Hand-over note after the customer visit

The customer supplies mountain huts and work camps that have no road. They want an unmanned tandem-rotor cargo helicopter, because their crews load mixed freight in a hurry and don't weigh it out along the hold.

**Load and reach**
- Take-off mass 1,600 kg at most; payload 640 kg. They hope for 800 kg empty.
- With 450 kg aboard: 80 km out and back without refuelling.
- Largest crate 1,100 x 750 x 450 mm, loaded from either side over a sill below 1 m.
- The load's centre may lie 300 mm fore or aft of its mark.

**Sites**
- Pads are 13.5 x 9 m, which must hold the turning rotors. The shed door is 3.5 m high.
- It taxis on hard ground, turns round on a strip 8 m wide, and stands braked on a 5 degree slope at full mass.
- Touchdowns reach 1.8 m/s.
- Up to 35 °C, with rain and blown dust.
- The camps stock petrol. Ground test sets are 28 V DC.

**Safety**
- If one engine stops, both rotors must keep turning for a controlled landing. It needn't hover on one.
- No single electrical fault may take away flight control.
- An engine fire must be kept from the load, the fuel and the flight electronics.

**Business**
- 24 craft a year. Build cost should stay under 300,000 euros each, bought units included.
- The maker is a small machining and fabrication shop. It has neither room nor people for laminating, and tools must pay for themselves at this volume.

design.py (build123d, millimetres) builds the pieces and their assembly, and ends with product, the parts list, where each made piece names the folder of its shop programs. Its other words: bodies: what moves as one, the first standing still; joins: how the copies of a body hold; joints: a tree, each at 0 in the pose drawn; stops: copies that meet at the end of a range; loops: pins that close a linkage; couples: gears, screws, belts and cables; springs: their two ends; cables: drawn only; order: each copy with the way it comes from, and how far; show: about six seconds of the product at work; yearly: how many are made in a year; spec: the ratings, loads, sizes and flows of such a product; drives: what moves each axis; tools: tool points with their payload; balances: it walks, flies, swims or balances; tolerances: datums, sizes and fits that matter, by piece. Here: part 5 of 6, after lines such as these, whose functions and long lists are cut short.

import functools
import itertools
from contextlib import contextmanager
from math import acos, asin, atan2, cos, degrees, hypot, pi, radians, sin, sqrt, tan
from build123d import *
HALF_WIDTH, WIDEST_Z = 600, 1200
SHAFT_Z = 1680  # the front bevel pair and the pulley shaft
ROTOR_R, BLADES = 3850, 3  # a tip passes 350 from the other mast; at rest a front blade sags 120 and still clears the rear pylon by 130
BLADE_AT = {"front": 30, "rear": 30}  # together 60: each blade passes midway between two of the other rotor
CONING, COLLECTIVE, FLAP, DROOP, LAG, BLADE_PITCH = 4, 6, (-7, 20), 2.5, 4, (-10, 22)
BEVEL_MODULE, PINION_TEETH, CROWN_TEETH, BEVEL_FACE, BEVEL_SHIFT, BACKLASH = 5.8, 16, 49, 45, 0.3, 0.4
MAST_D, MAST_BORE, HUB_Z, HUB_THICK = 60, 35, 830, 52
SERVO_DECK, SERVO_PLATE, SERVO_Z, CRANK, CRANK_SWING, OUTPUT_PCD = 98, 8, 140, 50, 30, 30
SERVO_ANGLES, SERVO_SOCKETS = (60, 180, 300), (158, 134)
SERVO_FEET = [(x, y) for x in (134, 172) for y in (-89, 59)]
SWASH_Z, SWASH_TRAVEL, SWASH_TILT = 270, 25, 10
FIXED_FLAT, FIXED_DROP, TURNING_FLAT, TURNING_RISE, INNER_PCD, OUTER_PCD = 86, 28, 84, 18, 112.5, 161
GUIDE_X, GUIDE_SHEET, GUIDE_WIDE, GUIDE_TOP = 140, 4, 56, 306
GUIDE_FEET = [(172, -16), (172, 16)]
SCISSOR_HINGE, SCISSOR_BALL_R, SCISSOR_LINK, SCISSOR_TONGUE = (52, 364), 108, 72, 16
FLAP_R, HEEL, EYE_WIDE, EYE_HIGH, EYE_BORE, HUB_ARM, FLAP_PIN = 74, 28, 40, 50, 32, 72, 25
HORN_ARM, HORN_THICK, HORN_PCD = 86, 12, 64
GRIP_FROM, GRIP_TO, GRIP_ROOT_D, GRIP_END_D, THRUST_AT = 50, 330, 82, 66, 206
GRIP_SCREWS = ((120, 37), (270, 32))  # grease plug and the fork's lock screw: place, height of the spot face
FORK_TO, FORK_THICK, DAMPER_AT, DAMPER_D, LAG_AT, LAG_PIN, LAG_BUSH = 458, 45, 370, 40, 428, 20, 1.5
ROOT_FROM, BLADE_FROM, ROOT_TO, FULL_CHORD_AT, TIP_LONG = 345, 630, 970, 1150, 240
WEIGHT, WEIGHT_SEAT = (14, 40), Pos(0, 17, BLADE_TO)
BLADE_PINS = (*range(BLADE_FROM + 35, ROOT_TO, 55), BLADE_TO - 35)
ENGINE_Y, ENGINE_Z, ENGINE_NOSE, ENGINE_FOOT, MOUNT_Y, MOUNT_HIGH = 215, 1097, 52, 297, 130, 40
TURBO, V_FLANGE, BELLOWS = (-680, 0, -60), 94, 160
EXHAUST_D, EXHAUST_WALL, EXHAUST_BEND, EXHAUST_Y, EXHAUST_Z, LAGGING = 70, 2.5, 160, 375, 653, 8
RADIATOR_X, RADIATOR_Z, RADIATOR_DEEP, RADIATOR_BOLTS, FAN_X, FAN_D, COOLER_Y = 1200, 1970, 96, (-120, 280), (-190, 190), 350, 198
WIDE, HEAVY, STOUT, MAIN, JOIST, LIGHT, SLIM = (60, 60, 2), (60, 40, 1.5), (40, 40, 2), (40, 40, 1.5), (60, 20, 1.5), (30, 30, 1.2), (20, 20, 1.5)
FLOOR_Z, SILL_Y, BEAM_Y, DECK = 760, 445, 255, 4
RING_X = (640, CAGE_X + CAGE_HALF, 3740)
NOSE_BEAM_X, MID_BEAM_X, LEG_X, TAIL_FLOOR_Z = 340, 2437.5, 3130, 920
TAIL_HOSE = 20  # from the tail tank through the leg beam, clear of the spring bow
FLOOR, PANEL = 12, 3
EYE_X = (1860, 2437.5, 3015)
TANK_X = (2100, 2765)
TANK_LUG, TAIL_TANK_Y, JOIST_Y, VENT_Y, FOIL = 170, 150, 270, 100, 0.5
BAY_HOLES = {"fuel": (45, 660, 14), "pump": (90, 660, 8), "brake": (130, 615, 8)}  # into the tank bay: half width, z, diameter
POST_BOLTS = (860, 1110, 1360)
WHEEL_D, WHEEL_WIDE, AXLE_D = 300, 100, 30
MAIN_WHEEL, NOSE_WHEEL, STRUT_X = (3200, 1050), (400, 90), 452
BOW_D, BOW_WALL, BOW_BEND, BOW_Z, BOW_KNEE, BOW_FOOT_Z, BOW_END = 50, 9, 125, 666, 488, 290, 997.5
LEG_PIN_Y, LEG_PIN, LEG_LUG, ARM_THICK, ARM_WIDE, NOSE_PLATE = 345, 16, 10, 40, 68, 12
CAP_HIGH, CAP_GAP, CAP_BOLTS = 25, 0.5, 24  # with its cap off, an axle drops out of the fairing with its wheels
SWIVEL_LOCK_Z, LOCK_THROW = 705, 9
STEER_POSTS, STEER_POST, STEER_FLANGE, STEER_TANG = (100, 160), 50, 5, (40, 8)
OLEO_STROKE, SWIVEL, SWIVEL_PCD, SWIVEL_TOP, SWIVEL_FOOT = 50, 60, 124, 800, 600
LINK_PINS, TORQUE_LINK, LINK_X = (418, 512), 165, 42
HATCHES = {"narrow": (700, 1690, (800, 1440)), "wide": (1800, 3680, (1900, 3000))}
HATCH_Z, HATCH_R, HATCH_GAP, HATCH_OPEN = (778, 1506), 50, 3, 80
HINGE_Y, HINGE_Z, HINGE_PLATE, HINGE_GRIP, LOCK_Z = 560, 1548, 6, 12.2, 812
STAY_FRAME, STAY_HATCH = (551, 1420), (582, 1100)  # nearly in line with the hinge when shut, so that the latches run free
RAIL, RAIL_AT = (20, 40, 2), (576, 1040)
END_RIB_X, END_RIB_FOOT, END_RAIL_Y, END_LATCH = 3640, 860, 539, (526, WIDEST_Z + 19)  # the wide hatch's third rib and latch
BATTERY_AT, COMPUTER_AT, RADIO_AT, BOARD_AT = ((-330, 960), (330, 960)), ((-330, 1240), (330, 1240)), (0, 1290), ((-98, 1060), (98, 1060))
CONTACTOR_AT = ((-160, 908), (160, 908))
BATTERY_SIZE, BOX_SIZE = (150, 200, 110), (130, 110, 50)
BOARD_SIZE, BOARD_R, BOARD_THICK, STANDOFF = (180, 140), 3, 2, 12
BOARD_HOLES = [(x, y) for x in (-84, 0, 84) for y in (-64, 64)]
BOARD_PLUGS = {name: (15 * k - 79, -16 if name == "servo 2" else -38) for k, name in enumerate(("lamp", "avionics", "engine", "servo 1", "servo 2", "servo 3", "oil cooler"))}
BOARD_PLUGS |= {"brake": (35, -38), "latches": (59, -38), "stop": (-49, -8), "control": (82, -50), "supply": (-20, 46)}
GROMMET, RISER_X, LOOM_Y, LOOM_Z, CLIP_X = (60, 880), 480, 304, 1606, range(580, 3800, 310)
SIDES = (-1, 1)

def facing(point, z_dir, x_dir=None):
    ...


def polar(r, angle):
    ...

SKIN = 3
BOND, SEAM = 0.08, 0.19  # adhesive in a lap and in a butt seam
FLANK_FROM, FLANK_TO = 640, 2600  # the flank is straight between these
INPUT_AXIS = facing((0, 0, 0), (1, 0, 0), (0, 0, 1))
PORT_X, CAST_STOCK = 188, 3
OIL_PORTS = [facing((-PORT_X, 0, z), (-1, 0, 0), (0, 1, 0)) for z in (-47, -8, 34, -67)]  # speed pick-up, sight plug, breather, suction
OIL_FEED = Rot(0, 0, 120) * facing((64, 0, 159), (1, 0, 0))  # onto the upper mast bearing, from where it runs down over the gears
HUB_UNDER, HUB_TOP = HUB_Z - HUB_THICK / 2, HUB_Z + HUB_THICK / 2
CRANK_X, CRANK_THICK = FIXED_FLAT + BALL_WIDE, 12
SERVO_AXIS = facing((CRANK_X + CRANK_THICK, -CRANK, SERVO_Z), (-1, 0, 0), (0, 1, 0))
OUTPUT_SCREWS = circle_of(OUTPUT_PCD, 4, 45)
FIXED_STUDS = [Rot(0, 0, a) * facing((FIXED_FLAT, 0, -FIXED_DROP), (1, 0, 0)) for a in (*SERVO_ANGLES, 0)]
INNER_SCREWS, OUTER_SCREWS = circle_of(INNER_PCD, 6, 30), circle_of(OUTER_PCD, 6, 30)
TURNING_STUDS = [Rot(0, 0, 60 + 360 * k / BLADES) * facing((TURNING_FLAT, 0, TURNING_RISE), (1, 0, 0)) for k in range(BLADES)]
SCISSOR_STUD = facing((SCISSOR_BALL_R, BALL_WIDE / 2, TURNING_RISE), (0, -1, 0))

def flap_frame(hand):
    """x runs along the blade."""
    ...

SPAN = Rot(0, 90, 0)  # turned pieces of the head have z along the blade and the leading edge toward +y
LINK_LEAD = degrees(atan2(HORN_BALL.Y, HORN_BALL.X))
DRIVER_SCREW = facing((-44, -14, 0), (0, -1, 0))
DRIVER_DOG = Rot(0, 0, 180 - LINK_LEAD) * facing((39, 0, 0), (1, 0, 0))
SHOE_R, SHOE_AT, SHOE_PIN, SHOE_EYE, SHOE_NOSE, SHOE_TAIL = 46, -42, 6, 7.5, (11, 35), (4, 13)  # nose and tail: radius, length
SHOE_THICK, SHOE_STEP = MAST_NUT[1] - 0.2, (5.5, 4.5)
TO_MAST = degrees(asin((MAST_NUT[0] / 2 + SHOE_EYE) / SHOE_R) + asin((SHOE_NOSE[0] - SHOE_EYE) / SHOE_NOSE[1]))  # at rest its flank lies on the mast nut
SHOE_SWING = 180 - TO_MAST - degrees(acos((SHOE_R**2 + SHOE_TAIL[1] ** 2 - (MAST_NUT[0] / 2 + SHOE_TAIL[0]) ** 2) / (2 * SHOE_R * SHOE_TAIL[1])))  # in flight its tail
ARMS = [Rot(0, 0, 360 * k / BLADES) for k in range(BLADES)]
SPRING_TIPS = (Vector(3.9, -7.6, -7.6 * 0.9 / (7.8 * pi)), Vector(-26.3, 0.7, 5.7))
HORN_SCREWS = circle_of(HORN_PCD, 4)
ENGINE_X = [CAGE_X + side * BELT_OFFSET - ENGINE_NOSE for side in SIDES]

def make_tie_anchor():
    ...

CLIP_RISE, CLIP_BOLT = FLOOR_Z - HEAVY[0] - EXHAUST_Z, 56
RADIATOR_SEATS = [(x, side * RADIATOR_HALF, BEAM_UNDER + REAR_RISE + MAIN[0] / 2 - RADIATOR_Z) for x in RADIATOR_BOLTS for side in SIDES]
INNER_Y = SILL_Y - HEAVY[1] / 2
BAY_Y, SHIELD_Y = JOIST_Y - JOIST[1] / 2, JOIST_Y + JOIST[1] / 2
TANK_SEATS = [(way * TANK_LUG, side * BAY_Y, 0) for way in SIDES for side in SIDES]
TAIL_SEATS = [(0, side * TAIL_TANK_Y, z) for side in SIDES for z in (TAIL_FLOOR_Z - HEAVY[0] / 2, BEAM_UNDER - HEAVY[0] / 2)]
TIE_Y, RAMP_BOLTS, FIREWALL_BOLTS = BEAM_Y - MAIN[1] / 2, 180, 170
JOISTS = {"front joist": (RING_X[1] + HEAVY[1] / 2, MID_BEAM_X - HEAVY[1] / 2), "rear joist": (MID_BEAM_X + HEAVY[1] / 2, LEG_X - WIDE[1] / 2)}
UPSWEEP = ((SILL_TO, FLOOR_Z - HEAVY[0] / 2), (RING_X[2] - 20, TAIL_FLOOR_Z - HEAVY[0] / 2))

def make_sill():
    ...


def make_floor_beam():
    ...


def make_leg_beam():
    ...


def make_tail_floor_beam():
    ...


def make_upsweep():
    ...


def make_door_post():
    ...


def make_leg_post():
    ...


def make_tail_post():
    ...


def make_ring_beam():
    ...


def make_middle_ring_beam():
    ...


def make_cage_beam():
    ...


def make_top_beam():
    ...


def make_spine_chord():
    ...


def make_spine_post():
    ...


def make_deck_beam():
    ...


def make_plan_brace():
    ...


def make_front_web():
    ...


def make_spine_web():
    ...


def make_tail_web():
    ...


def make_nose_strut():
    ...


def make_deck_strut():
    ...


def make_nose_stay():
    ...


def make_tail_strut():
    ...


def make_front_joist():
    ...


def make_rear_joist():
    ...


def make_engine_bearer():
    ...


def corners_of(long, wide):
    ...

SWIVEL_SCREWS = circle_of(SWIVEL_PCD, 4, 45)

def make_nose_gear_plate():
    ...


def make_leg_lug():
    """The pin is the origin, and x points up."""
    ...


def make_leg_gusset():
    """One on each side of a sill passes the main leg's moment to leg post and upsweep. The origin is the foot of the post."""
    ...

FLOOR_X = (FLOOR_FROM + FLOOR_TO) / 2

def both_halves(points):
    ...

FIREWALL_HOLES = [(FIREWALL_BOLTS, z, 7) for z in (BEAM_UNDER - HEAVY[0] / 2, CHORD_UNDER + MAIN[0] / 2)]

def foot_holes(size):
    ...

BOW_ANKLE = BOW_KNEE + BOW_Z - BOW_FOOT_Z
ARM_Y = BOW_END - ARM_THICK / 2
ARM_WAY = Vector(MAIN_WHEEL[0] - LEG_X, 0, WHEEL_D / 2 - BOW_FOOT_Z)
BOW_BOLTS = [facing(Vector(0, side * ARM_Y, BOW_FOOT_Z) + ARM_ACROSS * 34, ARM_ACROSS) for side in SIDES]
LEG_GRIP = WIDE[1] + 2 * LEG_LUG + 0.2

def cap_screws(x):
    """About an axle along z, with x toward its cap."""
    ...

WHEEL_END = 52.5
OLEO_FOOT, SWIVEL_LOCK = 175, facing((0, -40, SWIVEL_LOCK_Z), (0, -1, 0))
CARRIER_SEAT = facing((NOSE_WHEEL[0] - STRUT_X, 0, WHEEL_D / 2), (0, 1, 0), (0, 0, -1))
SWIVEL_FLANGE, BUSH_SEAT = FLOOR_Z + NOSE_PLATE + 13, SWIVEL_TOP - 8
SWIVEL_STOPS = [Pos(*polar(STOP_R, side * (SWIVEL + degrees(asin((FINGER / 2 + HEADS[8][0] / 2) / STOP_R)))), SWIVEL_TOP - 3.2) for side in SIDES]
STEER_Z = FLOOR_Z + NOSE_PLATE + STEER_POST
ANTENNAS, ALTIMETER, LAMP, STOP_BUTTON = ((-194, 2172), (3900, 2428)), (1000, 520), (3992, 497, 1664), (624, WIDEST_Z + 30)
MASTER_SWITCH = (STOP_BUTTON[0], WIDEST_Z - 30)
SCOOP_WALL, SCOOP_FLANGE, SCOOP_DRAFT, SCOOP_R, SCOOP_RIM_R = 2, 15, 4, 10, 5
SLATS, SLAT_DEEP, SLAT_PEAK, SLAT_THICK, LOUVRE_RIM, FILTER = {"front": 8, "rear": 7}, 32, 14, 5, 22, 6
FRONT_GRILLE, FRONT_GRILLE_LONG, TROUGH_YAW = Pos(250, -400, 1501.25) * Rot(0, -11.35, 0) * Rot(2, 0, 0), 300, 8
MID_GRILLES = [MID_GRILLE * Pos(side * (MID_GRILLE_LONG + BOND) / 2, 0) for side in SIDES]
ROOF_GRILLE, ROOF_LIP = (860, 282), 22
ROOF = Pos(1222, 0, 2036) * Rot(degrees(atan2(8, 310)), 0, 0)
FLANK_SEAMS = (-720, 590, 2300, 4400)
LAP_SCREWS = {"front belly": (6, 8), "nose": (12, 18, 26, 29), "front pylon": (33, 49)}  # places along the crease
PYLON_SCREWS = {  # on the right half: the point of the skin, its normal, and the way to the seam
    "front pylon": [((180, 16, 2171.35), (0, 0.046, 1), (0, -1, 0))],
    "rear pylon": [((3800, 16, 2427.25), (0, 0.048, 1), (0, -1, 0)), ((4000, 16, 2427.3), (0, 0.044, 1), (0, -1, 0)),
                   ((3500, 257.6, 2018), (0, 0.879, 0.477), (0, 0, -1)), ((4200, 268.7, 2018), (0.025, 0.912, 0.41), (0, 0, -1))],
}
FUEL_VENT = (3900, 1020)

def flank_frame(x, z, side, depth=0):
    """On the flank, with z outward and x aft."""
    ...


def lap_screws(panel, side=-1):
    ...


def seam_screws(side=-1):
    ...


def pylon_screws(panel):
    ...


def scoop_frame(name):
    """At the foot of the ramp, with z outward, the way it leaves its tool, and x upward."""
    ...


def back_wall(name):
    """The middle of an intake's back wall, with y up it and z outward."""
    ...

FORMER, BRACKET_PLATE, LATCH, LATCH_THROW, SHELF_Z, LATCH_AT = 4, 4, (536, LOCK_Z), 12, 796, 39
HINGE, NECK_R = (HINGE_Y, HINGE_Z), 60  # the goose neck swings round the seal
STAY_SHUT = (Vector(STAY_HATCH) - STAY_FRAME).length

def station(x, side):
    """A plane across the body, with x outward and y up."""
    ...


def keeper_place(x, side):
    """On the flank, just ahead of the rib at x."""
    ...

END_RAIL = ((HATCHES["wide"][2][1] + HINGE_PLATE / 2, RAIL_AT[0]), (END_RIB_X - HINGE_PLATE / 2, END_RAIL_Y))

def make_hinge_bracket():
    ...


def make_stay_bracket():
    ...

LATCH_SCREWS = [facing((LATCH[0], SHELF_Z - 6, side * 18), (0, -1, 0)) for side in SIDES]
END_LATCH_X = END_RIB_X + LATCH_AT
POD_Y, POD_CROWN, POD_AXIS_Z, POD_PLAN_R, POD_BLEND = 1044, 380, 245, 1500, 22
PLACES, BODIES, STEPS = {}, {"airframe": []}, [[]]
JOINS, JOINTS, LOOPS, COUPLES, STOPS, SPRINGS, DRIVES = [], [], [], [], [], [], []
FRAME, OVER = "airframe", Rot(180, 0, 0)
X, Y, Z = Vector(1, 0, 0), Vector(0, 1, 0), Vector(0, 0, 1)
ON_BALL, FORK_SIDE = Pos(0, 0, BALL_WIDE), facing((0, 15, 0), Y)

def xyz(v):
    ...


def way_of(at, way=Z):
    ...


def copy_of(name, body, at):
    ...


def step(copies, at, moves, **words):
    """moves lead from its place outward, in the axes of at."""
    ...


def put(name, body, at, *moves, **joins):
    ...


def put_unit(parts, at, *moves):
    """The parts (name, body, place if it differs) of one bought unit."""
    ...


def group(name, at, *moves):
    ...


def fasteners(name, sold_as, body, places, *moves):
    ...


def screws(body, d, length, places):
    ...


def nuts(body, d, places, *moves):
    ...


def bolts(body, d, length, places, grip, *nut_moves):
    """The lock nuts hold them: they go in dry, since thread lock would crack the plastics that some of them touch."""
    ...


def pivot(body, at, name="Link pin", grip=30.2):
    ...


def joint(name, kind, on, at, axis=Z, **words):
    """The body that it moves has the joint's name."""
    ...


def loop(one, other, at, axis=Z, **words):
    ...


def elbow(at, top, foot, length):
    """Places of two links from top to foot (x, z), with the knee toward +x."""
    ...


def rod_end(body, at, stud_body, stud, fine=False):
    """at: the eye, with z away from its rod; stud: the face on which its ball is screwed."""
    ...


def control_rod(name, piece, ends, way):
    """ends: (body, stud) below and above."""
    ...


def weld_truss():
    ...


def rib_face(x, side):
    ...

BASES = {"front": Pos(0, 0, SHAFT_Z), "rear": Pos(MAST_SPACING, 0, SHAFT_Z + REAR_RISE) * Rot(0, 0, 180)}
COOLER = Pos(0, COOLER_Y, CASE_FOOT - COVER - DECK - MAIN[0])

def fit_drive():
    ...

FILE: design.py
def fit_controls(end, hand):
    base, rotor = BASES[end], f"{end} rotor"
    centre = base * Pos(0, 0, SWASH_Z)
    phase = centre * Rot(0, 0, BLADE_AT[end] + hand * LINK_LEAD - 60)
    slider = joint(f"{end} collective", "slide", FRAME, centre, range=[-SWASH_TRAVEL, SWASH_TRAVEL])
    fixed = joint(f"{end} cyclic", "ball", slider, centre, range=[-SWASH_TILT, SWASH_TILT])
    turning = joint(f"{end} swash ring", "hinge", fixed, centre)
    for k, angle in enumerate(SERVO_ANGLES):
        at = base * Rot(0, 0, angle)
        output = at * SERVO_AXIS
        crank = joint(f"{end} servo {k + 1}", "hinge", FRAME, output, -Z, range=[-CRANK_SWING, CRANK_SWING])
        with group(crank, at, X * 120):
            DRIVES.append({"joint": crank, "by": put_unit([("Servo case", FRAME), ("Servo output", crank, output)], at), "rated": 100, "peak": 160, "speed": 100})
            put("Servo crank", crank, output, Z * 20)
            screws(crank, 6, 20, [output * Pos(0, 0, CRANK_THICK) * hole for hole in OUTPUT_SCREWS])
            stud = output * Pos(CRANK, 0, CRANK_THICK)
            control_rod(f"{crank} rod", "Servo rod", [(crank, stud), (fixed, centre * FIXED_STUDS[k])], way_of(stud) * 20)
            screws(crank, 8, 30, [stud * ON_BALL])
        screws(FRAME, 6, 16, [at * Pos(x, y, SERVO_DECK + 8) for x, y in SERVO_FEET])
    with group(f"{end} swashplate", base, Z * 660):
        core = put("Fixed swash ring", fixed, centre)
        with group(f"{end} swash ball", centre, Z * 40):
            put("Swash ball", slider, centre)
            for at in (centre, centre * OVER):
                put("Swash cup", fixed, at, Z * 30)
        with group(turning, base, Z * 40):
            rim, under = put("Turning swash ring", turning, phase), phase * Pos(0, 0, -8)
            inner, outer = put_unit([("Swash bearing inner ring", fixed), ("Swash bearing outer ring", turning)], centre, Z * -20)
            put("Outer clamp ring", turning, under, Z * -10)
            screws(turning, 4, 12, [under * OVER * Pos(0, 0, 3) * at for at in OUTER_SCREWS])
        put("Inner clamp ring", fixed, centre, Z * 30)
        screws(fixed, 4, 16, [centre * Pos(0, 0, 16) * at for at in INNER_SCREWS])
        put("Guide pin", fixed, centre * FIXED_STUDS[-1], Z * 20)
    JOINS.extend([[inner, core, "press"], [outer, rim, "press"]])
    screws(fixed, 8, 35, [centre * stud * ON_BALL for stud in FIXED_STUDS[:-1]])
    upper, lower = elbow(phase, (SCISSOR_HINGE[0], SCISSOR_HINGE[1] - SWASH_Z), (SCISSOR_BALL_R, TURNING_RISE), SCISSOR_LINK)
    collar, eye = phase * Pos(0, 0, SCISSOR_HINGE[1] - SWASH_Z) * Rot(90 - hand * 90, 0, 0), lower * Pos(SCISSOR_LINK, 0) * SPAN
    put("Scissor driver", rotor, collar, Z * hand * 530, clamp=f"Mast-{list(BASES).index(end) + 1}")
    put("Dog screw", rotor, collar * DRIVER_DOG, Z * 16)
    screws(rotor, 6, 25, [collar * DRIVER_SCREW])
    arm = joint(f"{end} upper scissor", "hinge", rotor, upper, Y)
    with group(forearm := joint(f"{end} lower scissor", "hinge", arm, lower, Y), phase, X * 60):
        put("Lower scissor link", forearm, lower)
        rod_end(forearm, eye, turning, phase * SCISSOR_STUD)
    screws(turning, 8, 35, [phase * SCISSOR_STUD * ON_BALL])
    put("Upper scissor link", arm, upper, Z * 40)
    for at in (upper, lower):
        pivot(arm, at * FORK_SIDE)
    loop(forearm, turning, eye, type="ball")
    return [(turning, phase * stud) for stud in TURNING_STUDS]


def fit_blade(name, grip, at, hand):
    damper, hinge = (at * facing((0, 0, z), X * -hand, -Z) for z in (DAMPER_AT, LAG_AT))
    with group(name, at, Z * 125):
        root = put("Blade root", name, at)
        covers = [spar := put("Rotor blade", name, at, Z * (ROOT_TO - BLADE_FROM + 10), glue=root)]
        for side, skin in zip(SIDES, ("Left blade skin", "Right blade skin")):
            covers.append(put(skin, name, at, X * side * 30, glue=covers))
        foam = step([copy_of("Blade foam", name, at)], at, [], in_place="poured")[0]
        JOINS.extend([foam, cover, "glue"] for cover in covers)
        put("Root cuff", name, at, Z * -295, glue=[root, spar])
        with group(f"{name} tip", at, Z * 80):
            tip = put("Tip cap", name, at, glue=[spar, foam])
            put("Balance weight", name, at * WEIGHT_SEAT, Z * -80, glue=tip)
        for z in BLADE_PINS:
            put("Spar pin", name, at * facing((-14, 0, z), X), Z * 32, press=spar)
        for seat in (hinge, hinge * OVER):
            put("Lag bush", name, seat, Z * 20, press=root)
        pair = put_unit([("Lag damper ring", name), ("Lag damper core", grip)], damper, Z * 30)
    JOINS.append([pair[0], root, "press"])
    joint(name, "hinge", grip, hinge, range=[-LAG, LAG], holds_by=pair)
    STOPS.extend({"joint": name, "at": side * LAG, "between": pair} for side in SIDES)
    cheek = Pos(0, 0, FORK_THICK / 2)
    put("Lag pin", grip, hinge * cheek, Z * 70)
    put("Flap pin washer", grip, hinge * OVER * cheek, Z * 22)
    nuts(grip, 12, [hinge * OVER * cheek * Pos(0, 0, 3)])
    put("Damper bolt", grip, damper * cheek, Z * 65)
    nuts(grip, 10, [damper * OVER * cheek])


def fit_head(end, hand):
    """hand is 1 for the rotor that turns anticlockwise seen from above."""
    studs, base, rotor = fit_controls(end, hand), BASES[end] * Rot(0, 0, BLADE_AT[end]), f"{end} rotor"
    over = Rot(90 - hand * 90, 0, 0)
    hub = put("Rotor hub", rotor, base * Pos(0, 0, HUB_Z) * over, Z * hand * 90)
    nut = put("Mast nut", rotor, base * Pos(0, 0, HUB_TOP) * Rot(0, 0, hand * 18), Z * 30)
    for k, (turning, stud) in enumerate(studs):
        arm = base * ARMS[k] * flap_frame(hand)
        pin, at = arm * facing((0, hand * HUB_ARM / 2, 0), Y * hand), arm * SPAN * Rot(0, 0, 90 - hand * (90 - COLLECTIVE))
        flap = joint(f"{end} flap {k + 1}", "hinge", rotor, arm, -Y, range=[angle - CONING for angle in FLAP], after={f"{end} droop stop {k + 1}": round(SHOE_SWING, 1)}, holds_by="posed")
        blade = joint(f"{end} pitch {k + 1}", "hinge", flap, arm * Pos(THRUST_AT, 0), X * hand, range=[angle - COLLECTIVE for angle in BLADE_PITCH])
        with group(f"{end} grip {k + 1}", at, Z * 80):
            grip, horn = put("Blade grip", blade, at), at * Pos(0, 0, GRIP_FROM - HORN_THICK) * Rot(0, 0, 90)
            put("Inner pitch bearing", blade, at * Pos(0, 0, GRIP_FROM), Z * -30, press=grip)
            put("Outer pitch bearing", blade, at * Pos(0, 0, THRUST_AT - 20), Z * 150, press=grip)
            put("Pitch horn", blade, horn, Z * -20)
            screws(blade, 6, 25, [horn * OVER * hole for hole in HORN_SCREWS])
            spindle = put("Blade spindle", flap, arm * SPAN, Z * -220)
            for side in SIDES:
                put("Flap bearing", flap, arm * Rot(side * 90, 0, 0), Z * 50, press=spindle)
            put_unit([("Thrust bearing housing washer", blade), ("Thrust bearing shaft washer", flap)], at * Pos(0, 0, THRUST_AT), Z * 130)
            put("Spindle nut", flap, at * Pos(0, 0, THRUST_AT + 16), Z * 120)
            put("Fork shim", blade, at * Pos(0, 0, GRIP_TO), Z * 10)
            put("Blade fork", blade, at, Z * 80)
            for z, high in GRIP_SCREWS:
                for side in SIDES:
                    put("Grip screw", blade, at * facing((0, side * high, z), Y * side), Z * 20)
        STOPS.extend({"joint": flap, "at": angle - CONING, "between": [spindle, hub]} for angle in FLAP)
        put("Flap pin", rotor, pin, Z * 96)
        put("Flap pin washer", rotor, pin * OVER * Pos(0, 0, HUB_ARM), Z * 22)
        nuts(rotor, 12, [pin * OVER * Pos(0, 0, HUB_ARM + 3)])
        top = horn * Pos(HORN_ARM, 0, HORN_THICK)
        control_rod(f"{end} pitch link {k + 1}", "Pitch link", [(turning, stud), (blade, top)], way_of(stud) * 60)
        screws(turning, 8, 35, [stud * ON_BALL])
        screws(blade, 8, 30, [top * ON_BALL])
        fit_blade(f"{end} lag {k + 1}", blade, at, hand)
    for k, arm in enumerate(ARMS):
        top = base * arm * Pos(*polar(SHOE_R, hand * SHOE_AT), HUB_TOP + SHOE_THICK)
        at = top * Pos(0, 0, -SHOE_THICK / 2) * over * Rot(0, 0, SHOE_AT + 180 - TO_MAST) * Pos(0, 0, -SHOE_THICK / 2)
        coil, stop = at * Pos(0, 0, SHOE_STEP[1] + 0.7) * Rot(0, 0, 11), f"{end} droop stop {k + 1}"
        put("Shoe pin", rotor, top, Z * 32, press=hub)
        with group(joint(stop, "hinge", rotor, at, -Z, range=[0, round(SHOE_SWING, 1)], holds_by="load"), top, Z * 30):  # in by its spring, out by centrifugal force
            shoe = put("Droop shoe", stop, at)
            tips = [[body, xyz((coil * Pos(tip)).position)] for body, tip in zip((stop, rotor), SPRING_TIPS)]
            SPRINGS.append({"copy": put("Shoe spring", rotor, coil, Z * 10), "from": tips[1], "to": tips[0]})
        STOPS.extend({"joint": stop, "at": angle, "between": [shoe, nut]} for angle in JOINTS[-1]["range"])
    put("Hub cap", rotor, base * Pos(0, 0, HUB_TOP + 11), Z * 20)
    at = BASES[end] * Pos(GUIDE_X + GUIDE_SHEET / 2, 0, SWASH_Z - FIXED_DROP) * INPUT_AXIS
    with group(roller := joint(f"{end} guide roller", "slide", f"{end} cyclic", at), at, Z * 60):
        put("Swash guide", FRAME, BASES[end])
        put("Guide roller", roller, at, X * 80)
    loop(FRAME, roller, at, type="slot", along=xyz(Z))
    screws(FRAME, 6, 12, [BASES[end] * Pos(x, y, SERVO_DECK + GUIDE_SHEET) for x, y in GUIDE_FEET])


AVIONICS = facing((RING_X[0] - MAIN[0] / 2, 0, POST_BOLTS[1]), -X, -Y)


def on_bulkhead(y, z):
    return AVIONICS * Pos(-y, z - POST_BOLTS[1], PANEL)

def fit_equipment():
    for side in SIDES:
        put("Bay wall", FRAME, facing((0, side * (SHIELD_Y + FOIL / 2) + FOIL / 2, 0), -Y, X), Y * -240)
    for x in TANK_X:
        at = Pos(x, 0, FLOOR_Z - HEAVY[0] / 2)
        put("Floor fuel tank", FRAME, at, Z * 150, Y * -900)  # through the hatch, with the floor out
        screws(FRAME, 8, 35, [at * facing(seat, Y * seat[1]) * Pos(0, 0, JOIST[1] + FOIL) for seat in TANK_SEATS])
    at = Pos(RING_X[2] + MAIN[0] / 2, 0)
    put("Tail fuel tank", FRAME, at, X * 700)
    screws(FRAME, 8, 55, [at * facing(seat, -X) * Pos(0, 0, MAIN[0]) for seat in TAIL_SEATS])
    for side, name in zip(SIDES, ("Left exhaust", "Right exhaust")):
        clips = [Pos(x, side * EXHAUST_Y, EXHAUST_Z) * Rot(0, 0, 90 + side * 90) for x in (RING_X[1], MID_BEAM_X)]
        bellows = put("Exhaust bellows", FRAME, Pos(ENGINE_X[side > 0], side * ENGINE_Y, ENGINE_Z) * Pos(TURBO), Z * -30, clamp=f"Engine-{1 + (side > 0)}")
        with group(name.lower(), Pos(), Z * -460):
            pipe = put(f"{name} pipe", FRAME, Pos(), clamp=bellows)
            jacket = step([copy_of(f"{name} jacket", FRAME, Pos())], Pos(), [], along=pipe)[0]
        JOINS.extend([clip, jacket, "clamp"] for clip in step([copy_of("Exhaust clip", FRAME, at) for at in clips], Pos(), [Z * -110]))
        bolts(FRAME, 8, 80, [at * Pos(0, CLIP_BOLT, FLOOR_Z - EXHAUST_Z) for at in clips], HEAVY[0] + 4)
    with group("floor", Pos(), Z * 30, Y * -1000):
        floor = put("Cargo floor", FRAME, Pos(FLOOR_X, 0, FLOOR_Z))
        for ends, side in itertools.product(JOISTS.values(), SIDES):
            put("Tunnel roof", FRAME, Pos(sum(ends) / 2, side * (SHIELD_Y + INNER_Y) / 2, FLOOR_Z) * OVER, Z * 10, glue=floor)
    eyes = [Pos(x, side * SILL_Y, FLOOR_Z + FLOOR) for x in EYE_X for side in SIDES]
    step([copy_of("Eye bolt", FRAME, at) for at in eyes], Pos(), [Z * 90])
    nuts(FRAME, 8, [at * OVER * Pos(0, 0, FLOOR + HEAVY[0]) for at in eyes])
    foot, head = (Vector(x, 0, z) for x, z in UPSWEEP)
    ramp = facing((foot + head) / 2, (head - foot).cross(Y), head - foot) * Pos(0, 0, MAIN[0] / 2)
    put("Ramp floor", FRAME, ramp, Z * 60, Y * -1000)
    bolts(FRAME, 6, 55, [ramp * Pos(0, 0, 6) * at for at in corners_of(2 * RAMP_BOLTS, 2 * SILL_Y)], MAIN[0] + 6)
    put("Avionics bulkhead", FRAME, AVIONICS, X * 1000)
    aft = station(RING_X[1] + MAIN[0] / 2, 1)
    put("Firewall", FRAME, aft, X * 1200)
    put("Upper firewall", FRAME, station(RING_X[1] - MAIN[0] / 2, -1), Y * 540)
    for y, z, _ in both_halves(FIREWALL_HOLES):
        bolts(FRAME, 6, 55, [aft * Pos(y, z, FOIL)], MAIN[0] + 2 * FOIL)
    for k, at in enumerate(PLACES["Post foot"], 1):
        put("Post cushion", FRAME, at * Pos(0, 0, PANEL), Z * 20, glue=f"Post foot-{k}")
    for x, way, sheet, name, holes in zip(RING_X, (1, -1, 1), (PANEL, FOIL, 0), ("Flank former", "Flank former", "Tail former"), (POST_BOLTS, POST_BOLTS, POST_BOLTS[1:])):
        for side in SIDES:
            at = station(x + way * (MAIN[0] + FORMER) / 2, side)
            put(name.replace("former", "cushion"), FRAME, at, X * 30, glue=put(name, FRAME, at, X * 80))
        heads = [facing((x - way * (MAIN[0] / 2 + sheet), side * SILL_Y, z), X * -way) for side in SIDES for z in holes]
        if x == RING_X[0]:
            fasteners("Screw M6x55", "ISO4762 M6x55", FRAME, heads, Z * 57)  # their nuts follow the front firewall
        else:
            bolts(FRAME, 6, 55, heads, sheet + MAIN[0] + FORMER)
    board = [on_bulkhead(*at) * Pos(*hole) for at in BOARD_AT for hole in BOARD_HOLES]
    step([copy_of("Standoff", FRAME, at) for at in board], board[0], [Z * 20])
    screws(FRAME, 3, 8, [at * OVER * Pos(0, 0, PANEL) for at in board])
    for k, (side, at) in enumerate(zip(SIDES, BOARD_AT), 1):
        put("Power board", FRAME, on_bulkhead(*at) * Pos(0, 0, STANDOFF), Z * 420, X * -side * 90, Z * 480)
        put("Grommet", FRAME, on_bulkhead(side * GROMMET[0], GROMMET[1]), Z * 20, snap="Avionics bulkhead-1")
        JOINS.extend([clip, f"Top beam-{k}", "glue"] for clip in step([copy_of("Loom clip", FRAME, station(x, side)) for x in CLIP_X], Pos(), [Y * side * 60]))
    screws(FRAME, 3, 6, [at * Pos(0, 0, STANDOFF + BOARD_THICK) for at in board])
    for name, places, size in (("Contactor box", CONTACTOR_AT, BOX_SIZE), ("Battery", BATTERY_AT, BATTERY_SIZE), ("Flight computer", COMPUTER_AT, BOX_SIZE), ("Radio", [RADIO_AT], BOX_SIZE)):
        for y, z in places:
            put(name, FRAME, on_bulkhead(y, z), *([Z * 20, X * (y - 660 * y / abs(y))] if y else [Z * 420, X * 90, Z * 480]))
            bolts(FRAME, 5, 16, [on_bulkhead(y, z) * Pos(0, 0, 4) * at for at in foot_holes(size)], PANEL + 4, Z * 60, X * 1100)
    at = station(RING_X[0] + MAIN[0] / 2 + FORMER, 1)
    put("Front firewall", FRAME, at, Z * 15, X * 1200)
    nuts(FRAME, 6, [at * Pos(side * SILL_Y, z, FOIL) for side in SIDES for z in POST_BOLTS])
    at = Pos(RADIATOR_X, 0, RADIATOR_Z)
    put("Cooling pack", FRAME, at, Z * 150)
    screws(FRAME, 8, 55, [at * facing(seat, Y * seat[1]) * Pos(0, 0, MAIN[1]) for seat in RADIATOR_SEATS])


def fit_wheel(name, on, at):
    kind = name.split()[1].capitalize()
    unit = put_unit([(f"{kind} wheel rim", name), (f"{kind} tyre", name)] + [("Wheel brake", on)] * (kind == "Main"), at, Z * 140)
    joint(name, "hinge", on, at, **({"holds_by": unit[::2]} if kind == "Main" else {}))
    put("Axle washer", on, at * Pos(0, 0, WHEEL_END), Z * 10)
    put("Axle screw with thread lock", on, at * Pos(0, 0, WHEEL_END + 3), Z * 20)


def cap_axle(axle, on, seat):
    put("Axle cap", on, seat, X * 30, clamp=axle)
    screws(on, 10, 45, [seat * at for at in cap_screws(CAP_HIGH)])


def fit_nose_gear():
    at = Pos(STRUT_X, 0)
    housing = put("Swivel housing", FRAME, at, Z * 180, X * -400, Y * 600)
    screws(FRAME, 10, 25, [at * Pos(0, 0, SWIVEL_FLANGE) * hole for hole in SWIVEL_SCREWS])
    for seat in (Pos(0, 0, BUSH_SEAT), Pos(0, 0, SWIVEL_FOOT) * OVER):
        put("Swivel bush", FRAME, at * seat, Z * 50, press=housing)
    heads = screws(FRAME, 8, 16, [at * stop for stop in SWIVEL_STOPS])
    lock = joint("swivel lock", "slide", FRAME, at * SWIVEL_LOCK, range=[0, LOCK_THROW])
    swivel = joint("nose swivel", "hinge", FRAME, at * Pos(0, 0, FLOOR_Z), range=[-SWIVEL, SWIVEL], after={lock: LOCK_THROW})
    leg = joint("nose strut", "slide", swivel, at * Pos(0, 0, SWIVEL_FOOT), range=[0, OLEO_STROKE], holds_by="load")
    upper, lower = elbow(at, (LINK_X, LINK_PINS[1]), (LINK_X, LINK_PINS[0]), TORQUE_LINK)
    ankle = lower * Pos(TORQUE_LINK, 0) * Rot(0, 180, 0)
    thigh = joint("upper torque link", "hinge", swivel, upper, Y)
    shin = joint("lower torque link", "hinge", thigh, lower, Y)
    loop(shin, leg, ankle, Y)
    _, piston = put_unit([("Oleo cylinder", swivel), ("Oleo piston", leg)], at, Z * -220)
    DRIVES.append({"joint": lock, "by": put_unit([("Swivel lock case", FRAME), ("Swivel lock pin", lock)], at * SWIVEL_LOCK, Z * 30), "rated": 15, "peak": 30, "speed": 100})
    put("Friction ring", swivel, at * Pos(0, 0, BUSH_SEAT + 2.5), Z * 20)
    finger = put("Swivel stop", swivel, at * Pos(0, 0, SWIVEL_TOP), Z * 20)
    screws(swivel, 8, 20, [at * Pos(0, y, SWIVEL_TOP + 6) for y in (-15, 15)])
    STOPS.extend({"joint": swivel, "at": side * SWIVEL, "between": [finger, head]} for side, head in zip(SIDES, heads))
    servo = at * Pos(0, 0, STEER_Z)
    step([copy_of("Steering post", FRAME, servo * post * Pos(0, 0, -STEER_POST)) for post in corners_of(*STEER_POSTS)], at, [Z * 15])
    DRIVES.append({"joint": swivel, "by": put_unit([("Steering case", FRAME), ("Steering output", swivel)], servo, Z * 120, X * -400, Y * 600), "rated": 80, "peak": 160, "speed": 12})
    screws(FRAME, 6, 16, [servo * post * Pos(0, 0, STEER_FLANGE) for post in corners_of(*STEER_POSTS)])
    put("Lower torque link", shin, ankle, X * 40)
    put("Upper torque link", thigh, upper, Z * 36, X * 60)
    for body, place in ((thigh, upper), (thigh, lower), (shin, ankle)):
        pivot(body, place * FORK_SIDE)
    glued = [put("Nose pod bracket", leg, Pos(NOSE_WHEEL[0], 0), Z * -240, glue=piston)]
    put("Axle carrier", leg, at, Z * -70)
    bolts(leg, 8, 70, [at * facing((30, 0, OLEO_FOOT + 30), X)], 60)
    for side, name in zip(SIDES, ("Left", "Right")):
        glued.append(put(f"{name} nose pod", leg, Pos(NOSE_WHEEL[0], 0), Y * side * 200, glue=glued))
    with group("nose wheels", at, Z * -220):
        axle = put("Nose axle", leg, facing((NOSE_WHEEL[0], -NOSE_WHEEL[1] - WHEEL_END, WHEEL_D / 2), Y))
        for side, name in zip(SIDES, ("left", "right")):
            fit_wheel(f"{name} nose wheel", leg, facing((NOSE_WHEEL[0], side * NOSE_WHEEL[1], WHEEL_D / 2), Y * side))
    cap_axle(axle, leg, at * CARRIER_SEAT)


def fit_bow():
    put("Spring bow", FRAME, Pos(LEG_X, 0), Z * -150)
    for side in SIDES:
        at = facing((LEG_X, side * LEG_PIN_Y, BOW_Z), X)
        for half in (at, at * OVER):
            put("Leg washer", FRAME, half * Pos(0, 0, BOW_D / 2 + 0.25), way_of(half.inverse(), Z * -40))
        put("Leg pin", FRAME, at * OVER * Pos(0, 0, LEG_GRIP / 2), Z * 100)
        nuts(FRAME, 12, [at * Pos(0, 0, LEG_GRIP / 2)])


def fit_main_wheel(side, name):
    pod_at, leg = Pos(MAIN_WHEEL[0], side * POD_Y), facing((LEG_X, side * BOW_KNEE, BOW_Z), (0, side, -1), X)
    for segment, moves in (("root", (Z * 40, X * -130)), ("cuff", (X * -130,))):
        front = put(f"{name} front leg {segment}", FRAME, leg, *moves, glue="Spring bow-1")
        put(f"{name} rear leg {segment}", FRAME, leg, X * 400, glue=["Spring bow-1", front])
    inner = put(f"{name} inner pod", FRAME, pod_at, Y * side * 120)
    put("Main pod bracket", FRAME, pod_at * Rot(0, 0, 90 - side * 90), Y * 80, glue=[inner, "Spring bow-1"])
    at = facing((LEG_X, side * ARM_Y, BOW_FOOT_Z), Y * side, ARM_WAY)
    put("Axle arm", FRAME, at, Z * 90)
    bolts(FRAME, 10, 80, [Pos(LEG_X, 0) * BOW_BOLTS[side > 0]], ARM_WIDE)
    put(f"{name} outer pod", FRAME, pod_at, Y * side * 140, glue=inner)
    seat = at * Pos(ARM_WAY.length, 0)
    with group(f"{name.lower()} axle", Pos(), ARM_WAY / 3, Z * -200):
        axle = put("Main axle", FRAME, seat * Pos(0, 0, -ARM_THICK / 2))
        fit_wheel(f"{name.lower()} main wheel", FRAME, seat * Pos(0, 0, MAIN_WHEEL[1] - ARM_Y))
    cap_axle(axle, FRAME, seat)


def fit_hatch_gear(hatch, side, hinges):
    """Ribs, hinges and gas spring; the hatch is bonded to the ribs once the flank is on."""
    planes, size = [rib_face(x, side) for x in hinges], hatch.split()[1].capitalize()
    joint(hatch, "hinge", FRAME, planes[0] * Pos(HINGE), range=[0, HATCH_OPEN], after={f"{hatch} latch {k}": LATCH_THROW for k in range(1, 4 if size == "Wide" else 3)}, holds_by="load")  # latched shut, held open by its gas spring
    with group(f"{hatch} frame", planes[0], X * 130):
        rail = put(f"{size} hatch rail", hatch, Pos(sum(hinges) / 2, side * RAIL_AT[0], RAIL_AT[1]))
        ribs = [put("Rear hatch rib" if x > FLANK_TO else "Hatch rib", hatch, at, X * 60, weld=rail) for x, at in zip(hinges, planes)]
        if size == "Wide":
            a, b = (Vector(x, side * y, RAIL_AT[1]) for x, y in END_RAIL)
            rail = put("End hatch rail", hatch, facing((a + b) / 2, X.cross(b - a), b - a), X * 30, weld=ribs[-1])
            ribs.append(put("End hatch rib", hatch, rib_face(END_RIB_X, side), X * 60, weld=rail))
    for at in planes:
        head = at * Pos(*HINGE, HINGE_GRIP - BRACKET_PLATE - 0.1)
        put("Hinge washer", FRAME, head * Pos(0, 0, -1.6), Z * 25)
        pivot(FRAME, head, "Hinge pin", HINGE_GRIP)
    stay = planes[0] * facing((*STAY_FRAME, 18), Z, Vector(STAY_HATCH) - STAY_FRAME)
    cylinder = joint(f"{hatch} stay", "hinge", FRAME, stay)
    rod = joint(f"{hatch} stay rod", "slide", cylinder, stay, X)
    loop(rod, hatch, stay * Pos(STAY_SHUT, 0))
    STOPS.append({"joint": hatch, "at": HATCH_OPEN, "between": put_unit([("Gas spring rod", rod), ("Gas spring cylinder", cylinder)], stay, Z * 10, Y * 120)})
    pivot(FRAME, planes[0] * Pos(*STAY_FRAME, 26.1))
    pivot(hatch, planes[0] * Pos(*STAY_HATCH, 30.2))
    return ribs


def fit_latch(latch, unit):
    joint(latch, "slide", FRAME, unit * Pos(LATCH), range=[0, LATCH_THROW])
    DRIVES.append({"joint": latch, "by": put_unit([("Latch case", FRAME), ("Latch bolt", latch, unit * Pos(LATCH))], unit, Y * 40), "rated": 15, "peak": 30, "speed": 100})
    screws(FRAME, 4, 12, [unit * hole for hole in LATCH_SCREWS])


def fit_hatch(hatch, side, hinges, ribs):
    """The keepers are bonded in with the hatch shut and its bolts shot, which sets them."""
    name, size, _ = hatch.capitalize().split()
    for k, x in enumerate(hinges, 1):
        at = keeper_place(x, side)
        with group(f"{hatch} latch {k}", at, Z * -side * 12, X * -6, Y * 70, X * 120):
            keeper = put("Hatch keeper", FRAME, at, glue=f"{name} {'mid' if x < FLANK_SEAMS[2] else 'rear'} flank-1")
            fit_latch(f"{hatch} latch {k}", at * Pos(LATCH) * Rot(0, 90 + side * 90, 0) * Pos(LATCH).inverse())
        if k == 1:
            STOPS.append({"joint": hatch, "at": 0, "between": [f"{hatch.capitalize()}-1", keeper]})
    if size == "wide":
        with group(f"{hatch} latch 3", Pos(), Vector(7, -side * 0.7, 0), Y * -side * 50, X * -200, Y * side * 200):
            put("End hatch keeper", FRAME, Pos(0, 0, WIDEST_Z) * Rot(90 + side * 90, 0, 0), glue=f"{name} rear flank-1")
            fit_latch(f"{hatch} latch 3", facing((END_LATCH_X, side * END_LATCH[0], END_LATCH[1]), X, Y) * Pos(LATCH).inverse())
    put(hatch.capitalize(), hatch, Pos(), Y * side * 160, glue=ribs)


UNDER_LAP = Pos(0, 0, -2 * (SKIN + BOND) - 0.02)


def cowl_screws(places):
    for at in places:
        put("Cowl washer", FRAME, at * Pos(0, 0, -0.2), Z * 10)
        put("Cowl screw", FRAME, at * Pos(0, 0, 1.2), Z * 20)


# The panels before it to which each body panel is bonded, by a lap or a butt seam
BONDS = {"roof cowl": "mid flank", "spine": "mid flank,rear flank,roof cowl", "tail deck": "rear flank,spine", "tail": "rear flank,tail deck", "front belly": "mid flank",
         "front pylon": "roof cowl", "rear pylon": "tail deck"}


def fit_intake(end):
    with group(f"{end} intake", Pos(), Y * 260):
        tray = put(f"{end.capitalize()} scoop", FRAME, scoop_frame(end), glue=f"Left {end} pylon-1")
        put(f"{end.capitalize()} louvre", FRAME, back_wall(end), way_of(back_wall(end).inverse(), way_of(scoop_frame(end))) * 260, glue=tray)
        put(f"{end.capitalize()} filter", FRAME, back_wall(end) * Pos(0, 0, -SCOOP_WALL - FILTER), Z * -20, glue=tray)


def fit_pylon_cover(panel):
    for at in pylon_screws(panel):
        name, under = ("Ridge anchor tab", f"Left {panel}-1") if way_of(at).Z > 0.8 else ("Foot anchor tab", "Right tail deck-1")
        put(name, FRAME, at * Pos(0, 0, -SKIN - 0.14), Z * -10, glue=under)
    put(f"Right {panel}", FRAME, Pos(), Y * 620)
    cowl_screws(pylon_screws(panel))


def fit_half_shell(side, name):
    named = lambda words: [f"{name} {word}-1" for word in words.split(",")]
    with group(f"{name.lower()} shell", Pos(), Y * side * 1100):
        mid = put(f"{name} mid flank", FRAME, Pos())
        rear = put(f"{name} rear flank", FRAME, Pos(), X * 20, glue=mid)
        middle = Pos(sum(HATCHES["narrow"][:2]) / 2, 0)
        put("Narrow hatch seal", FRAME, middle * Rot(0, 0, 90 + side * 90) * middle.inverse(), Y * 200, glue=mid)
        put(f"{name} wide hatch seal", FRAME, Pos(), Y * -side * 200, glue=[mid, rear])
        for panel, before in BONDS.items():
            if side < 0 or panel not in PYLON_SCREWS:
                put(f"{name} {panel}", FRAME, Pos(), Y * -side * 620, glue=named(before))
        for at in lap_screws("front belly", side):
            put("Anchor nut", FRAME, at * UNDER_LAP, Z * -10, glue=named("front belly"))
        for at in seam_screws(side):
            put("Flat anchor tab", FRAME, at * Pos(0, 0, -SKIN - 0.14), Z * -10, glue=mid)
        if side < 0:
            for end in BASES:
                fit_intake(end)
    k = 1 + (side > 0)
    JOINS.extend([*pair, "glue"] for pair in ((mid, f"Flank cushion-{k}"), (mid, f"Flank cushion-{k + 2}"), (rear, f"Tail cushion-{k}"), *((other, f"{name} rear belly-1") for other in (mid, rear, *named("tail,front belly")))))
    JOINS.extend([panel, f"Post cushion-{n}", "glue"] for n, panel in enumerate(named("front belly,front belly,rear belly"), 1))


def fit_side(side, name, ribs):
    for at in lap_screws("front pylon", side):
        put("Anchor nut", FRAME, at * UNDER_LAP, Z * -10, glue=f"{name} front pylon-1")
    on_side = lambda at: facing(*[(v.X, -side * v.Y, v.Z) for v in (at.position, way_of(at), way_of(at, X))])
    put(f"{name} front grille", FRAME, on_side(FRONT_GRILLE), Y * side * 200 + Z * 20, glue=f"{name} front pylon-1")
    for at in MID_GRILLES:
        put("Mid grille", FRAME, on_side(at) * Rot(0, 0, 90 + side * 90), Y * -120 + Z * 20, glue=f"{name} spine-1")
    put(f"{name} front flank", FRAME, Pos(), Y * side * 300)
    cowl_screws([at for panel in LAP_SCREWS for at in lap_screws(panel, side)] + seam_screws(side))
    for size, (_, _, hinges) in HATCHES.items():
        fit_hatch(f"{name.lower()} {size} hatch", side, hinges, ribs[size])
    put("Red lamp" if side < 0 else "Green lamp", FRAME, Pos(LAMP[0], side * LAMP[1], LAMP[2]) * Rot(90 + side * 90, 0, 0), Y * -40, glue=f"{name} tail deck-1")
    put("Roof grille", FRAME, Pos(ROOF.position) * Rot(0, 0, 90 + side * 90) * Rot(ROOF.orientation) * Pos(0, -ROOF_GRILLE[1] / 2 - BOND, BOND), Z * 20, glue=f"{name} roof cowl-1")


def fit_shell():
    left, ribs = put("Left rear belly", FRAME, Pos(), Z * -700), {}
    put("Right rear belly", FRAME, Pos(), Z * -700, glue=left)
    for side, name in zip(SIDES, ("Left", "Right")):
        ribs[name] = {size: fit_hatch_gear(f"{name.lower()} {size} hatch", side, hinges) for size, (_, _, hinges) in HATCHES.items()}
        fit_half_shell(side, name)
    both = lambda panel: [f"Left {panel}-1", f"Right {panel}-1"]
    JOINS.extend([*both(panel), "glue"] for panel in BONDS if panel not in PYLON_SCREWS)
    with group("nose", Pos(), Vector(-800, 0, 0)):
        nose = put("Nose", FRAME, Pos(), glue=[*both("front belly"), "Left front pylon-1", "Front scoop-1", "Post cushion-1"])
        for at in lap_screws("nose", -1) + lap_screws("nose", 1):
            put("Anchor nut", FRAME, at * UNDER_LAP, Z * -10, glue=nose)
    taped = {"Belly": [nose, *both("front belly"), *both("rear belly"), *both("tail"), *both("tail deck")], "Roof": [*both("roof cowl"), *both("spine"), *both("tail deck")],
             "Cowl": ["Left front pylon-1", "Left roof cowl-1"], "Pylon": ["Left rear pylon-1", "Left tail deck-1"]}
    for name, panels in taped.items():
        tape = step([copy_of(f"{name} seam tape", FRAME, Pos())], Pos(), [], in_place="wound")[0]
        JOINS.extend([tape, panel, "glue"] for panel in panels)
    for panel in PYLON_SCREWS:
        fit_pylon_cover(panel)
    for piece, place in (("Stop button", STOP_BUTTON), ("Master switch", MASTER_SWITCH)):
        put(piece, FRAME, flank_frame(*place, 1), Z * 55)
        put("Button nut", FRAME, flank_frame(*place, 1) * OVER * Pos(0, 0, SKIN + BOND), Z * 50)
    for side, name in zip(SIDES, ribs):
        fit_side(side, name, ribs[name])
    for end, (x, z) in zip(BASES, ANTENNAS):
        put("Satellite antenna", FRAME, Pos(x, 0, z + BOND / 2), Z * 30, glue=f"Left {end} pylon-1")
    put("Radar altimeter", FRAME, Pos(ALTIMETER[0], 0, ALTIMETER[1] - BOND) * OVER, Z * 30, glue=both("front belly"))


weld_truss()  # TIG, preheated, in a jig
fit_drive()
fit_head("front", 1)
fit_head("rear", -1)
fit_nose_gear()
fit_bow()
fit_equipment()
fit_shell()  # methacrylate adhesive
fit_main_wheel(-1, "Left")
fit_main_wheel(1, "Right")


# ---------------------------------------------------------------- cables and hoses
CABLES = []
POWER, DATA, HOSE, FUEL = "#d2601a rubber", "#d8d8d0 rubber", "#23407c rubber", "black rubber"
SLOTS = {}


def cable(d, finish, *corners):
    """Straight runs with bends of four diameters' radius. All lie on the airframe: nothing electric turns with the rotors."""
    corners = [Vector(p) for p in corners]
    legs = [b - a for a, b in zip(corners, corners[1:])]
    through = [(corners[0], legs[0])]
    for k, (corner, into, out) in enumerate(zip(corners[1:], legs, legs[1:])):
        short = min(max(4 * d * tan(radians(into.get_angle(out) / 2)), 2 * d), into.length * (0.48 if k else 0.9), out.length * (0.48 if k < len(legs) - 2 else 0.9))
        through += [(corner - into.normalized() * short, into), (corner + out.normalized() * short, out)]
    CABLES.append({"d": d, "finish": finish, "through": [[FRAME, xyz(p), xyz(way.normalized())] for p, way in [*through, (corners[-1], legs[-1])]]})


def bundled(name, *corners):
    """The next free place in a loom."""
    count = SLOTS[name] = SLOTS.get(name, -1) + 1
    u, v = polar(5 * sqrt(count + 0.3), 137.5 * count)
    return [Vector(p) + (-v, u, v) for p in corners]


def plug(side, name, x=560):
    """A plug on a bus's board, and the point in front of it."""
    at = (on_bulkhead(*BOARD_AT[side > 0]) * Pos(*BOARD_PLUGS[name], STANDOFF + BOARD_THICK + 1)).position
    return [at, Vector(x, at.Y, at.Z)]


def socket(place, size, k, x=500):
    at = (on_bulkhead(place[0] + 40 * k, place[1]) * Pos(0, 0, size[2] + 14)).position
    return [at, Vector(x, at.Y, at.Z)]


def from_board(bus, name, side):
    return [*plug(bus, name), *bundled(("riser", side), (520, side * 140, 1170), (RISER_X, side * 140, 1340))]


def from_computer(side):
    return socket(COMPUTER_AT[side > 0], BOX_SIZE, 0, RISER_X)


def loom(side, x, *beyond):
    """Up from the avionics and along a top beam, fore or aft."""
    return bundled((side, x > RISER_X), (RISER_X, side * LOOM_Y, 1470), (RISER_X, side * LOOM_Y, LOOM_Z), (x, side * LOOM_Y, LOOM_Z), *beyond)


def through_bulkhead(side, x, start=540):
    return bundled(("grommet", side), *[(at, side * GROMMET[0], GROMMET[1]) for at in (start, x)])


def wire_gearbox(end, bus):
    base = BASES[end]
    at = lambda *p: (base * Pos(*p)).position

    def way_to(near, behind):
        side = -near * bus
        run = loom(side, 330, at(220, near * 205, -40)) if end == "front" else loom(side, 3820, at(250, near * 205, -240), at(250, near * 205, -40))
        return side, run + [at(0, near * 222, -45), at(-100, near * 200, -45)] * behind

    for k, angle in enumerate(SERVO_ANGLES):
        for (lane, z), (d, finish, y) in itertools.product(zip(SIDES, SERVO_SOCKETS), ((4, DATA, 118), (7, POWER, 108))):
            side, run = way_to(1 if k == 0 else -1, k == 1)
            tail = [(base * Rot(0, 0, angle) * Pos(*p)).position for p in ((178 - 5 * lane, y, 60 if k == 2 else -30), (166 - 5 * lane, y, z), (153, 66, z))]
            cable(d, finish, *(from_board(lane, f"servo {k + 1}", side) if finish == POWER else from_computer(lane)), *run, *tail)
    side, run = way_to(1, True)
    cable(4, DATA, *from_computer(side), *run, at(-185, 75, -38), at(-245, 55, -38), at(-245, 0, -38), (base * OIL_PORTS[0] * Pos(0, 0, 28)).position)
    side, run = way_to(1, False)
    cooler = lambda x, z: (base * COOLER * Pos(x, 0, z)).position
    cable(5, POWER, *from_board(bus, "oil cooler", side), *run[:3], *[run[2] - (30, 0, 140)] * (end == "front"), cooler(230, -160), cooler(142, -160))
    cable(16, FUEL, *[(base * OIL_PORTS[3] * Pos(0, 0, out)).position for out in (26, 90)], cooler(-PORT_X - 90, -190), cooler(-142, -190))
    cable(12, FUEL, cooler(-142, -30), cooler(-200, -30), at(-200, COOLER_Y, 40), *[(base * OIL_FEED * Pos(0, 0, out)).position for out in (120, 26)])


def wire_side(side):
    engine, computer = Vector(ENGINE_X[side > 0], side * ENGINE_Y, ENGINE_Z), COMPUTER_AT[side > 0]
    box, inlet = CONTACTOR_AT[side > 0], plug(side, "supply", 500)
    cable(14, POWER, *socket(BATTERY_AT[side > 0], BATTERY_SIZE, 0, 450), *socket(box, BOX_SIZE, side, 450)[::-1])
    cable(10, POWER, *socket(box, BOX_SIZE, 0), *inlet[::-1])
    cable(14, POWER, *socket(box, BOX_SIZE, -side), *through_bulkhead(side, 700, 500), (700, engine.Y + 150, engine.Z + 110), engine + (-580, 150, 110))
    cable(4, POWER, *socket(box, BOX_SIZE, 0, 530), (530, side * 160, 1150), (530, 505, 1150), *[(MASTER_SWITCH[0], y, MASTER_SWITCH[1]) for y in (505, HALF_WIDTH - 48)])
    cable(6, POWER, *plug(side, "engine"), *through_bulkhead(side, 725), (725, engine.Y, engine.Z + 260), engine + (-600, 0, 260))
    cable(4, DATA, *socket(computer, BOX_SIZE, side, 520), (520, side * 350, 1440), (700, side * 350, 1440), (760, engine.Y, engine.Z + 320), engine + (-600, 0, 320))
    tank = TANK_X[side > 0] - 295
    for name, d, finish, start in (("pump", 5, POWER, [*plug(side, "engine", 570), *through_bulkhead(side, 680)]), ("fuel", 12, FUEL, [(1300, side * y, ENGINE_Z) for y in (ENGINE_Y - 140, 20)])):
        y, z, _ = BAY_HOLES[name]
        under = [(1745, y, z), (1790, y, 605), (tank - 75, y, 605), (tank - 45, y, z)] * (side > 0)
        cable(d, finish, *start, (Vector(start[-1]).X + 10, side * y, z), *under, (tank, side * y, z))
    y, z, _ = BAY_HOLES["brake"]
    bow = [(3070, y, z), (3085, y, BOW_Z), (LEG_X, y, BOW_Z), (LEG_X, 300, BOW_Z - 12), (LEG_X, BOW_KNEE, BOW_Z - 12), (LEG_X, BOW_ANKLE, BOW_FOOT_Z + 11), (LEG_X, 1016, BOW_FOOT_Z + 11)]
    cable(4, POWER, *plug(1, "brake", 565), *through_bulkhead(side, 692), *[(a, side * b, c) for a, b, c in ((700, y, z), *bow, (3075, 1016, 296), (3075, 987, 270), (3120, 987, 146), (3146, 987, 159))])
    turbo = engine + (TURBO[0], 0, 60)
    mouth = (back_wall("front") * Pos(-side * 100, -90, -SCOOP_WALL - FILTER)).position
    cable(50, FUEL, mouth, (-228, side * 118, 1650), (-250, side * 45, 1432), (turbo.X, side * 45, 1432), turbo + (0, side * -41, 66))  # intake air, from behind the front filter
    stop = plug(side, "stop", 550 + 5 * side)
    cable(5, POWER, *stop, (stop[1].X, stop[1].Y + 30, 1140), (stop[1].X, 505, 1140), *[(STOP_BUTTON[0], y, STOP_BUTTON[1] + 4 * side) for y in (505, HALF_WIDTH - 48)])
    for name, finish, x in (("avionics", POWER, 470), ("control", DATA, 455)):
        start = plug(side, name, x)
        cable(5, finish, *start, (x, start[1].Y, computer[1]), *socket(computer, BOX_SIZE, -side, x)[::-1])
    cable(6, DATA, *socket(computer, BOX_SIZE, side, 435), *socket(RADIO_AT, BOX_SIZE, side, 435)[::-1])
    fan, low = RADIATOR_X + FAN_X[side > 0], RADIATOR_Z - 110
    cable(12, POWER, engine + (-580, 170, 135), engine + (-625, 170, 135), engine + (-625, 170, 500), (engine.X - 590, side * 140, 1700), (fan - 90, side * 140, low), (fan, side * 140, low), (fan, side * 66, low))
    cable(4, POWER, *from_board(side, "lamp", side), *loom(side, LAMP[0] - 80), *[(LAMP[0], side * (LAMP[1] - y), LAMP[2]) for y in (90, 26)])
    for k, rib in enumerate(x for _, _, hinges in HATCHES.values() for x in hinges):
        start, x, z = plug(side, "latches", 546 - 5 * k), rib - LATCH_AT, 787 - 4.2 * k
        cable(4, POWER, *start, (start[1].X, start[1].Y, z), (start[1].X, side * 495, z), (x, side * 495, z), (x, side * 495, LOCK_Z), (x, side * (LATCH[0] - 14), LOCK_Z))
    cable(4, POWER, *from_board(side, "latches", side), *loom(side, 3560), (3560, side * 480, 1480), *[(END_LATCH_X, side * y, END_LATCH[1]) for y in (480, END_LATCH[0] - 14)])
    for d, x, z in ((32, -220, 372), (32, -380, 372), (45, -520, 372), (45, -650, 137)):  # coolant and charge air, out and back
        cable(d, HOSE, engine + (x, side * -12, z), engine + (x, side * -12, RADIATOR_Z - RADIATOR_DEEP / 2 - ENGINE_Z))


for bus, rotor in zip(SIDES, BASES):
    wire_gearbox(rotor, bus)
    wire_side(bus)
steering = lambda y: [(x, y, STEER_Z + 22) for x in (STRUT_X + 75, STRUT_X + 44)]
cable(4, POWER, *plug(-1, "avionics", STRUT_X + 75), *steering(-4))
cable(4, DATA, *socket(COMPUTER_AT[1], BOX_SIZE, 0, 440), (440, 10, 1000), *steering(10))
cable(4, POWER, *steering(-14)[::-1], (STRUT_X + 75, -150, 800), *[(STRUT_X, y, SWIVEL_LOCK_Z) for y in (-150, -100)])
cable(5, POWER, *from_board(-1, "brake", -1), *loom(-1, 1790), *[(1784, y, SHAFT_Z) for y in (-LOOM_Y, -75)])
cable(5, DATA, *from_computer(-1), *loom(-1, 0), (-190, -170, 1720), (-190, -150, 1900), *[(ANTENNAS[0][0], 0, ANTENNAS[0][1] - z) for z in (100, 24)])
cable(5, DATA, *from_computer(1), *loom(1, 3820, (3900, 190, 1800), (3900, 190, 2050)), *[(ANTENNAS[1][0], 0, ANTENNAS[1][1] - z) for z in (150, 24)])
cable(6, DATA, *socket(RADIO_AT, BOX_SIZE, 0, 505), (505, 0, 960), (570, 0, 900), (570, 0, 805), (700, 0, 805), (700, 0, 640), *[(ALTIMETER[0], 0, ALTIMETER[1] + z) for z in (90, 24)])
cable(6, DATA, *socket(COMPUTER_AT[0], BOX_SIZE, 0, 420), *socket(COMPUTER_AT[1], BOX_SIZE, 0, 420)[::-1])
for d, y, z in ((25, -60, 652), (10, VENT_Y, FLOOR_Z - HEAVY[0] / 2)):  # fuel and vent, from cell to cell
    cable(d, FUEL, (TANK_X[0] + 294, y, z), (TANK_X[1] - 294, y, z))
cable(TAIL_HOSE, FUEL, *[(x, 0, FLOOR_Z - HEAVY[0] / 2) for x in (TANK_X[1] + 294, 3220)], (3820, 0, 800), (3820, 0, 868))
cable(10, FUEL, *[(x, VENT_Y, FLOOR_Z - HEAVY[0] / 2) for x in (TANK_X[1] + 294, 3220)], (3700, VENT_Y, 830), (3820, 225, 845), (3820, 225, 1490), (3820, 205, 1535))
cable(8, FUEL, *[(FUEL_VENT[0], y, z) for y, z in ((205, 1530), (300, 1530), (300, FUEL_VENT[1] + 0.5), (flank_frame(*FUEL_VENT, 1).position.Y, FUEL_VENT[1] + 0.5))])


def flying(turns, *cranks):
    servos = {f"{end} servo {k + 1}": angle for end, angles in zip(BASES, cranks) for k, angle in enumerate(angles)}
    shoes = {f"{end} droop stop {k + 1}": round(SHOE_SWING, 1) for end in BASES for k in range(BLADES)}
    return {"move": {"shaft line": 360 * turns * CROWN_TEETH / PINION_TEETH, **servos, **shoes}, "seconds": 0.85, "steady": True}


if __name__ == "__main__":
    assembly = Compound(children=[
        *[at * make_sill() for at in PLACES["Sill"]],  # Sill
        *[at * make_floor_beam() for at in PLACES["Floor beam"]],  # Floor beam
        *[at * make_leg_gusset() for at in PLACES["Leg gusset"]],  # Leg gusset
        *[at * make_leg_beam() for at in PLACES["Leg beam"]],  # Leg beam
        *[at * make_engine_bearer() for at in PLACES["Engine bearer"]],  # Engine bearer
        *[at * make_nose_gear_plate() for at in PLACES["Nose gear plate"]],  # Nose gear plate
        *[at * make_upsweep() for at in PLACES["Upsweep"]],  # Upsweep
        *[at * make_tail_floor_beam() for at in PLACES["Tail floor beam"]],  # Tail floor beam
        *[at * make_front_joist() for at in PLACES["Front joist"]],  # Front joist
        *[at * make_rear_joist() for at in PLACES["Rear joist"]],  # Rear joist
        *[at * make_door_post() for at in PLACES["Door post"]],  # Door post
        *[at * make_ring_beam() for at in PLACES["Ring beam"]],  # Ring beam
        *[at * make_middle_ring_beam() for at in PLACES["Middle ring beam"]],  # Middle ring beam
        *[at * make_tail_post() for at in PLACES["Tail post"]],  # Tail post
        *[at * make_leg_post() for at in PLACES["Leg post"]],  # Leg post
        *[at * make_top_beam() for at in PLACES["Top beam"]],  # Top beam
        *[at * make_cage_beam() for at in PLACES["Cage beam"]],  # Cage beam
        *[at * make_plan_brace() for at in PLACES["Plan brace"]],  # Plan brace

        *[at * make_leg_lug() for at in PLACES["Leg lug"]],  # Leg lug
        *[at * make_tie_anchor() for at in PLACES["Tie anchor"]],  # Tie anchor
        *[at * make_spine_post() for at in PLACES["Spine post"]],  # Spine post
        *[at * make_spine_chord() for at in PLACES["Spine chord"]],  # Spine chord
        *[at * make_front_web() for at in PLACES["Front web"]],  # Front web
        *[at * make_spine_web() for at in PLACES["Spine web"]],  # Spine web
        *[at * make_tail_web() for at in PLACES["Tail web"]],  # Tail web
        *[at * make_nose_stay() for at in PLACES["Nose stay"]],  # Nose stay
        *[at * make_deck_strut() for at in PLACES["Deck strut"]],  # Deck strut
        *[at * make_nose_strut() for at in PLACES["Nose strut"]],  # Nose strut
        *[at * make_tail_strut() for at in PLACES["Tail strut"]],  # Tail strut
        *[at * make_stay_bracket() for at in PLACES["Stay bracket"]],  # Stay bracket
        *[at * make_hinge_bracket() for at in PLACES["Hinge bracket"]],  # Hinge bracket
        *[at * make_deck_beam() for at in PLACES["Deck beam"]],  # Deck beam
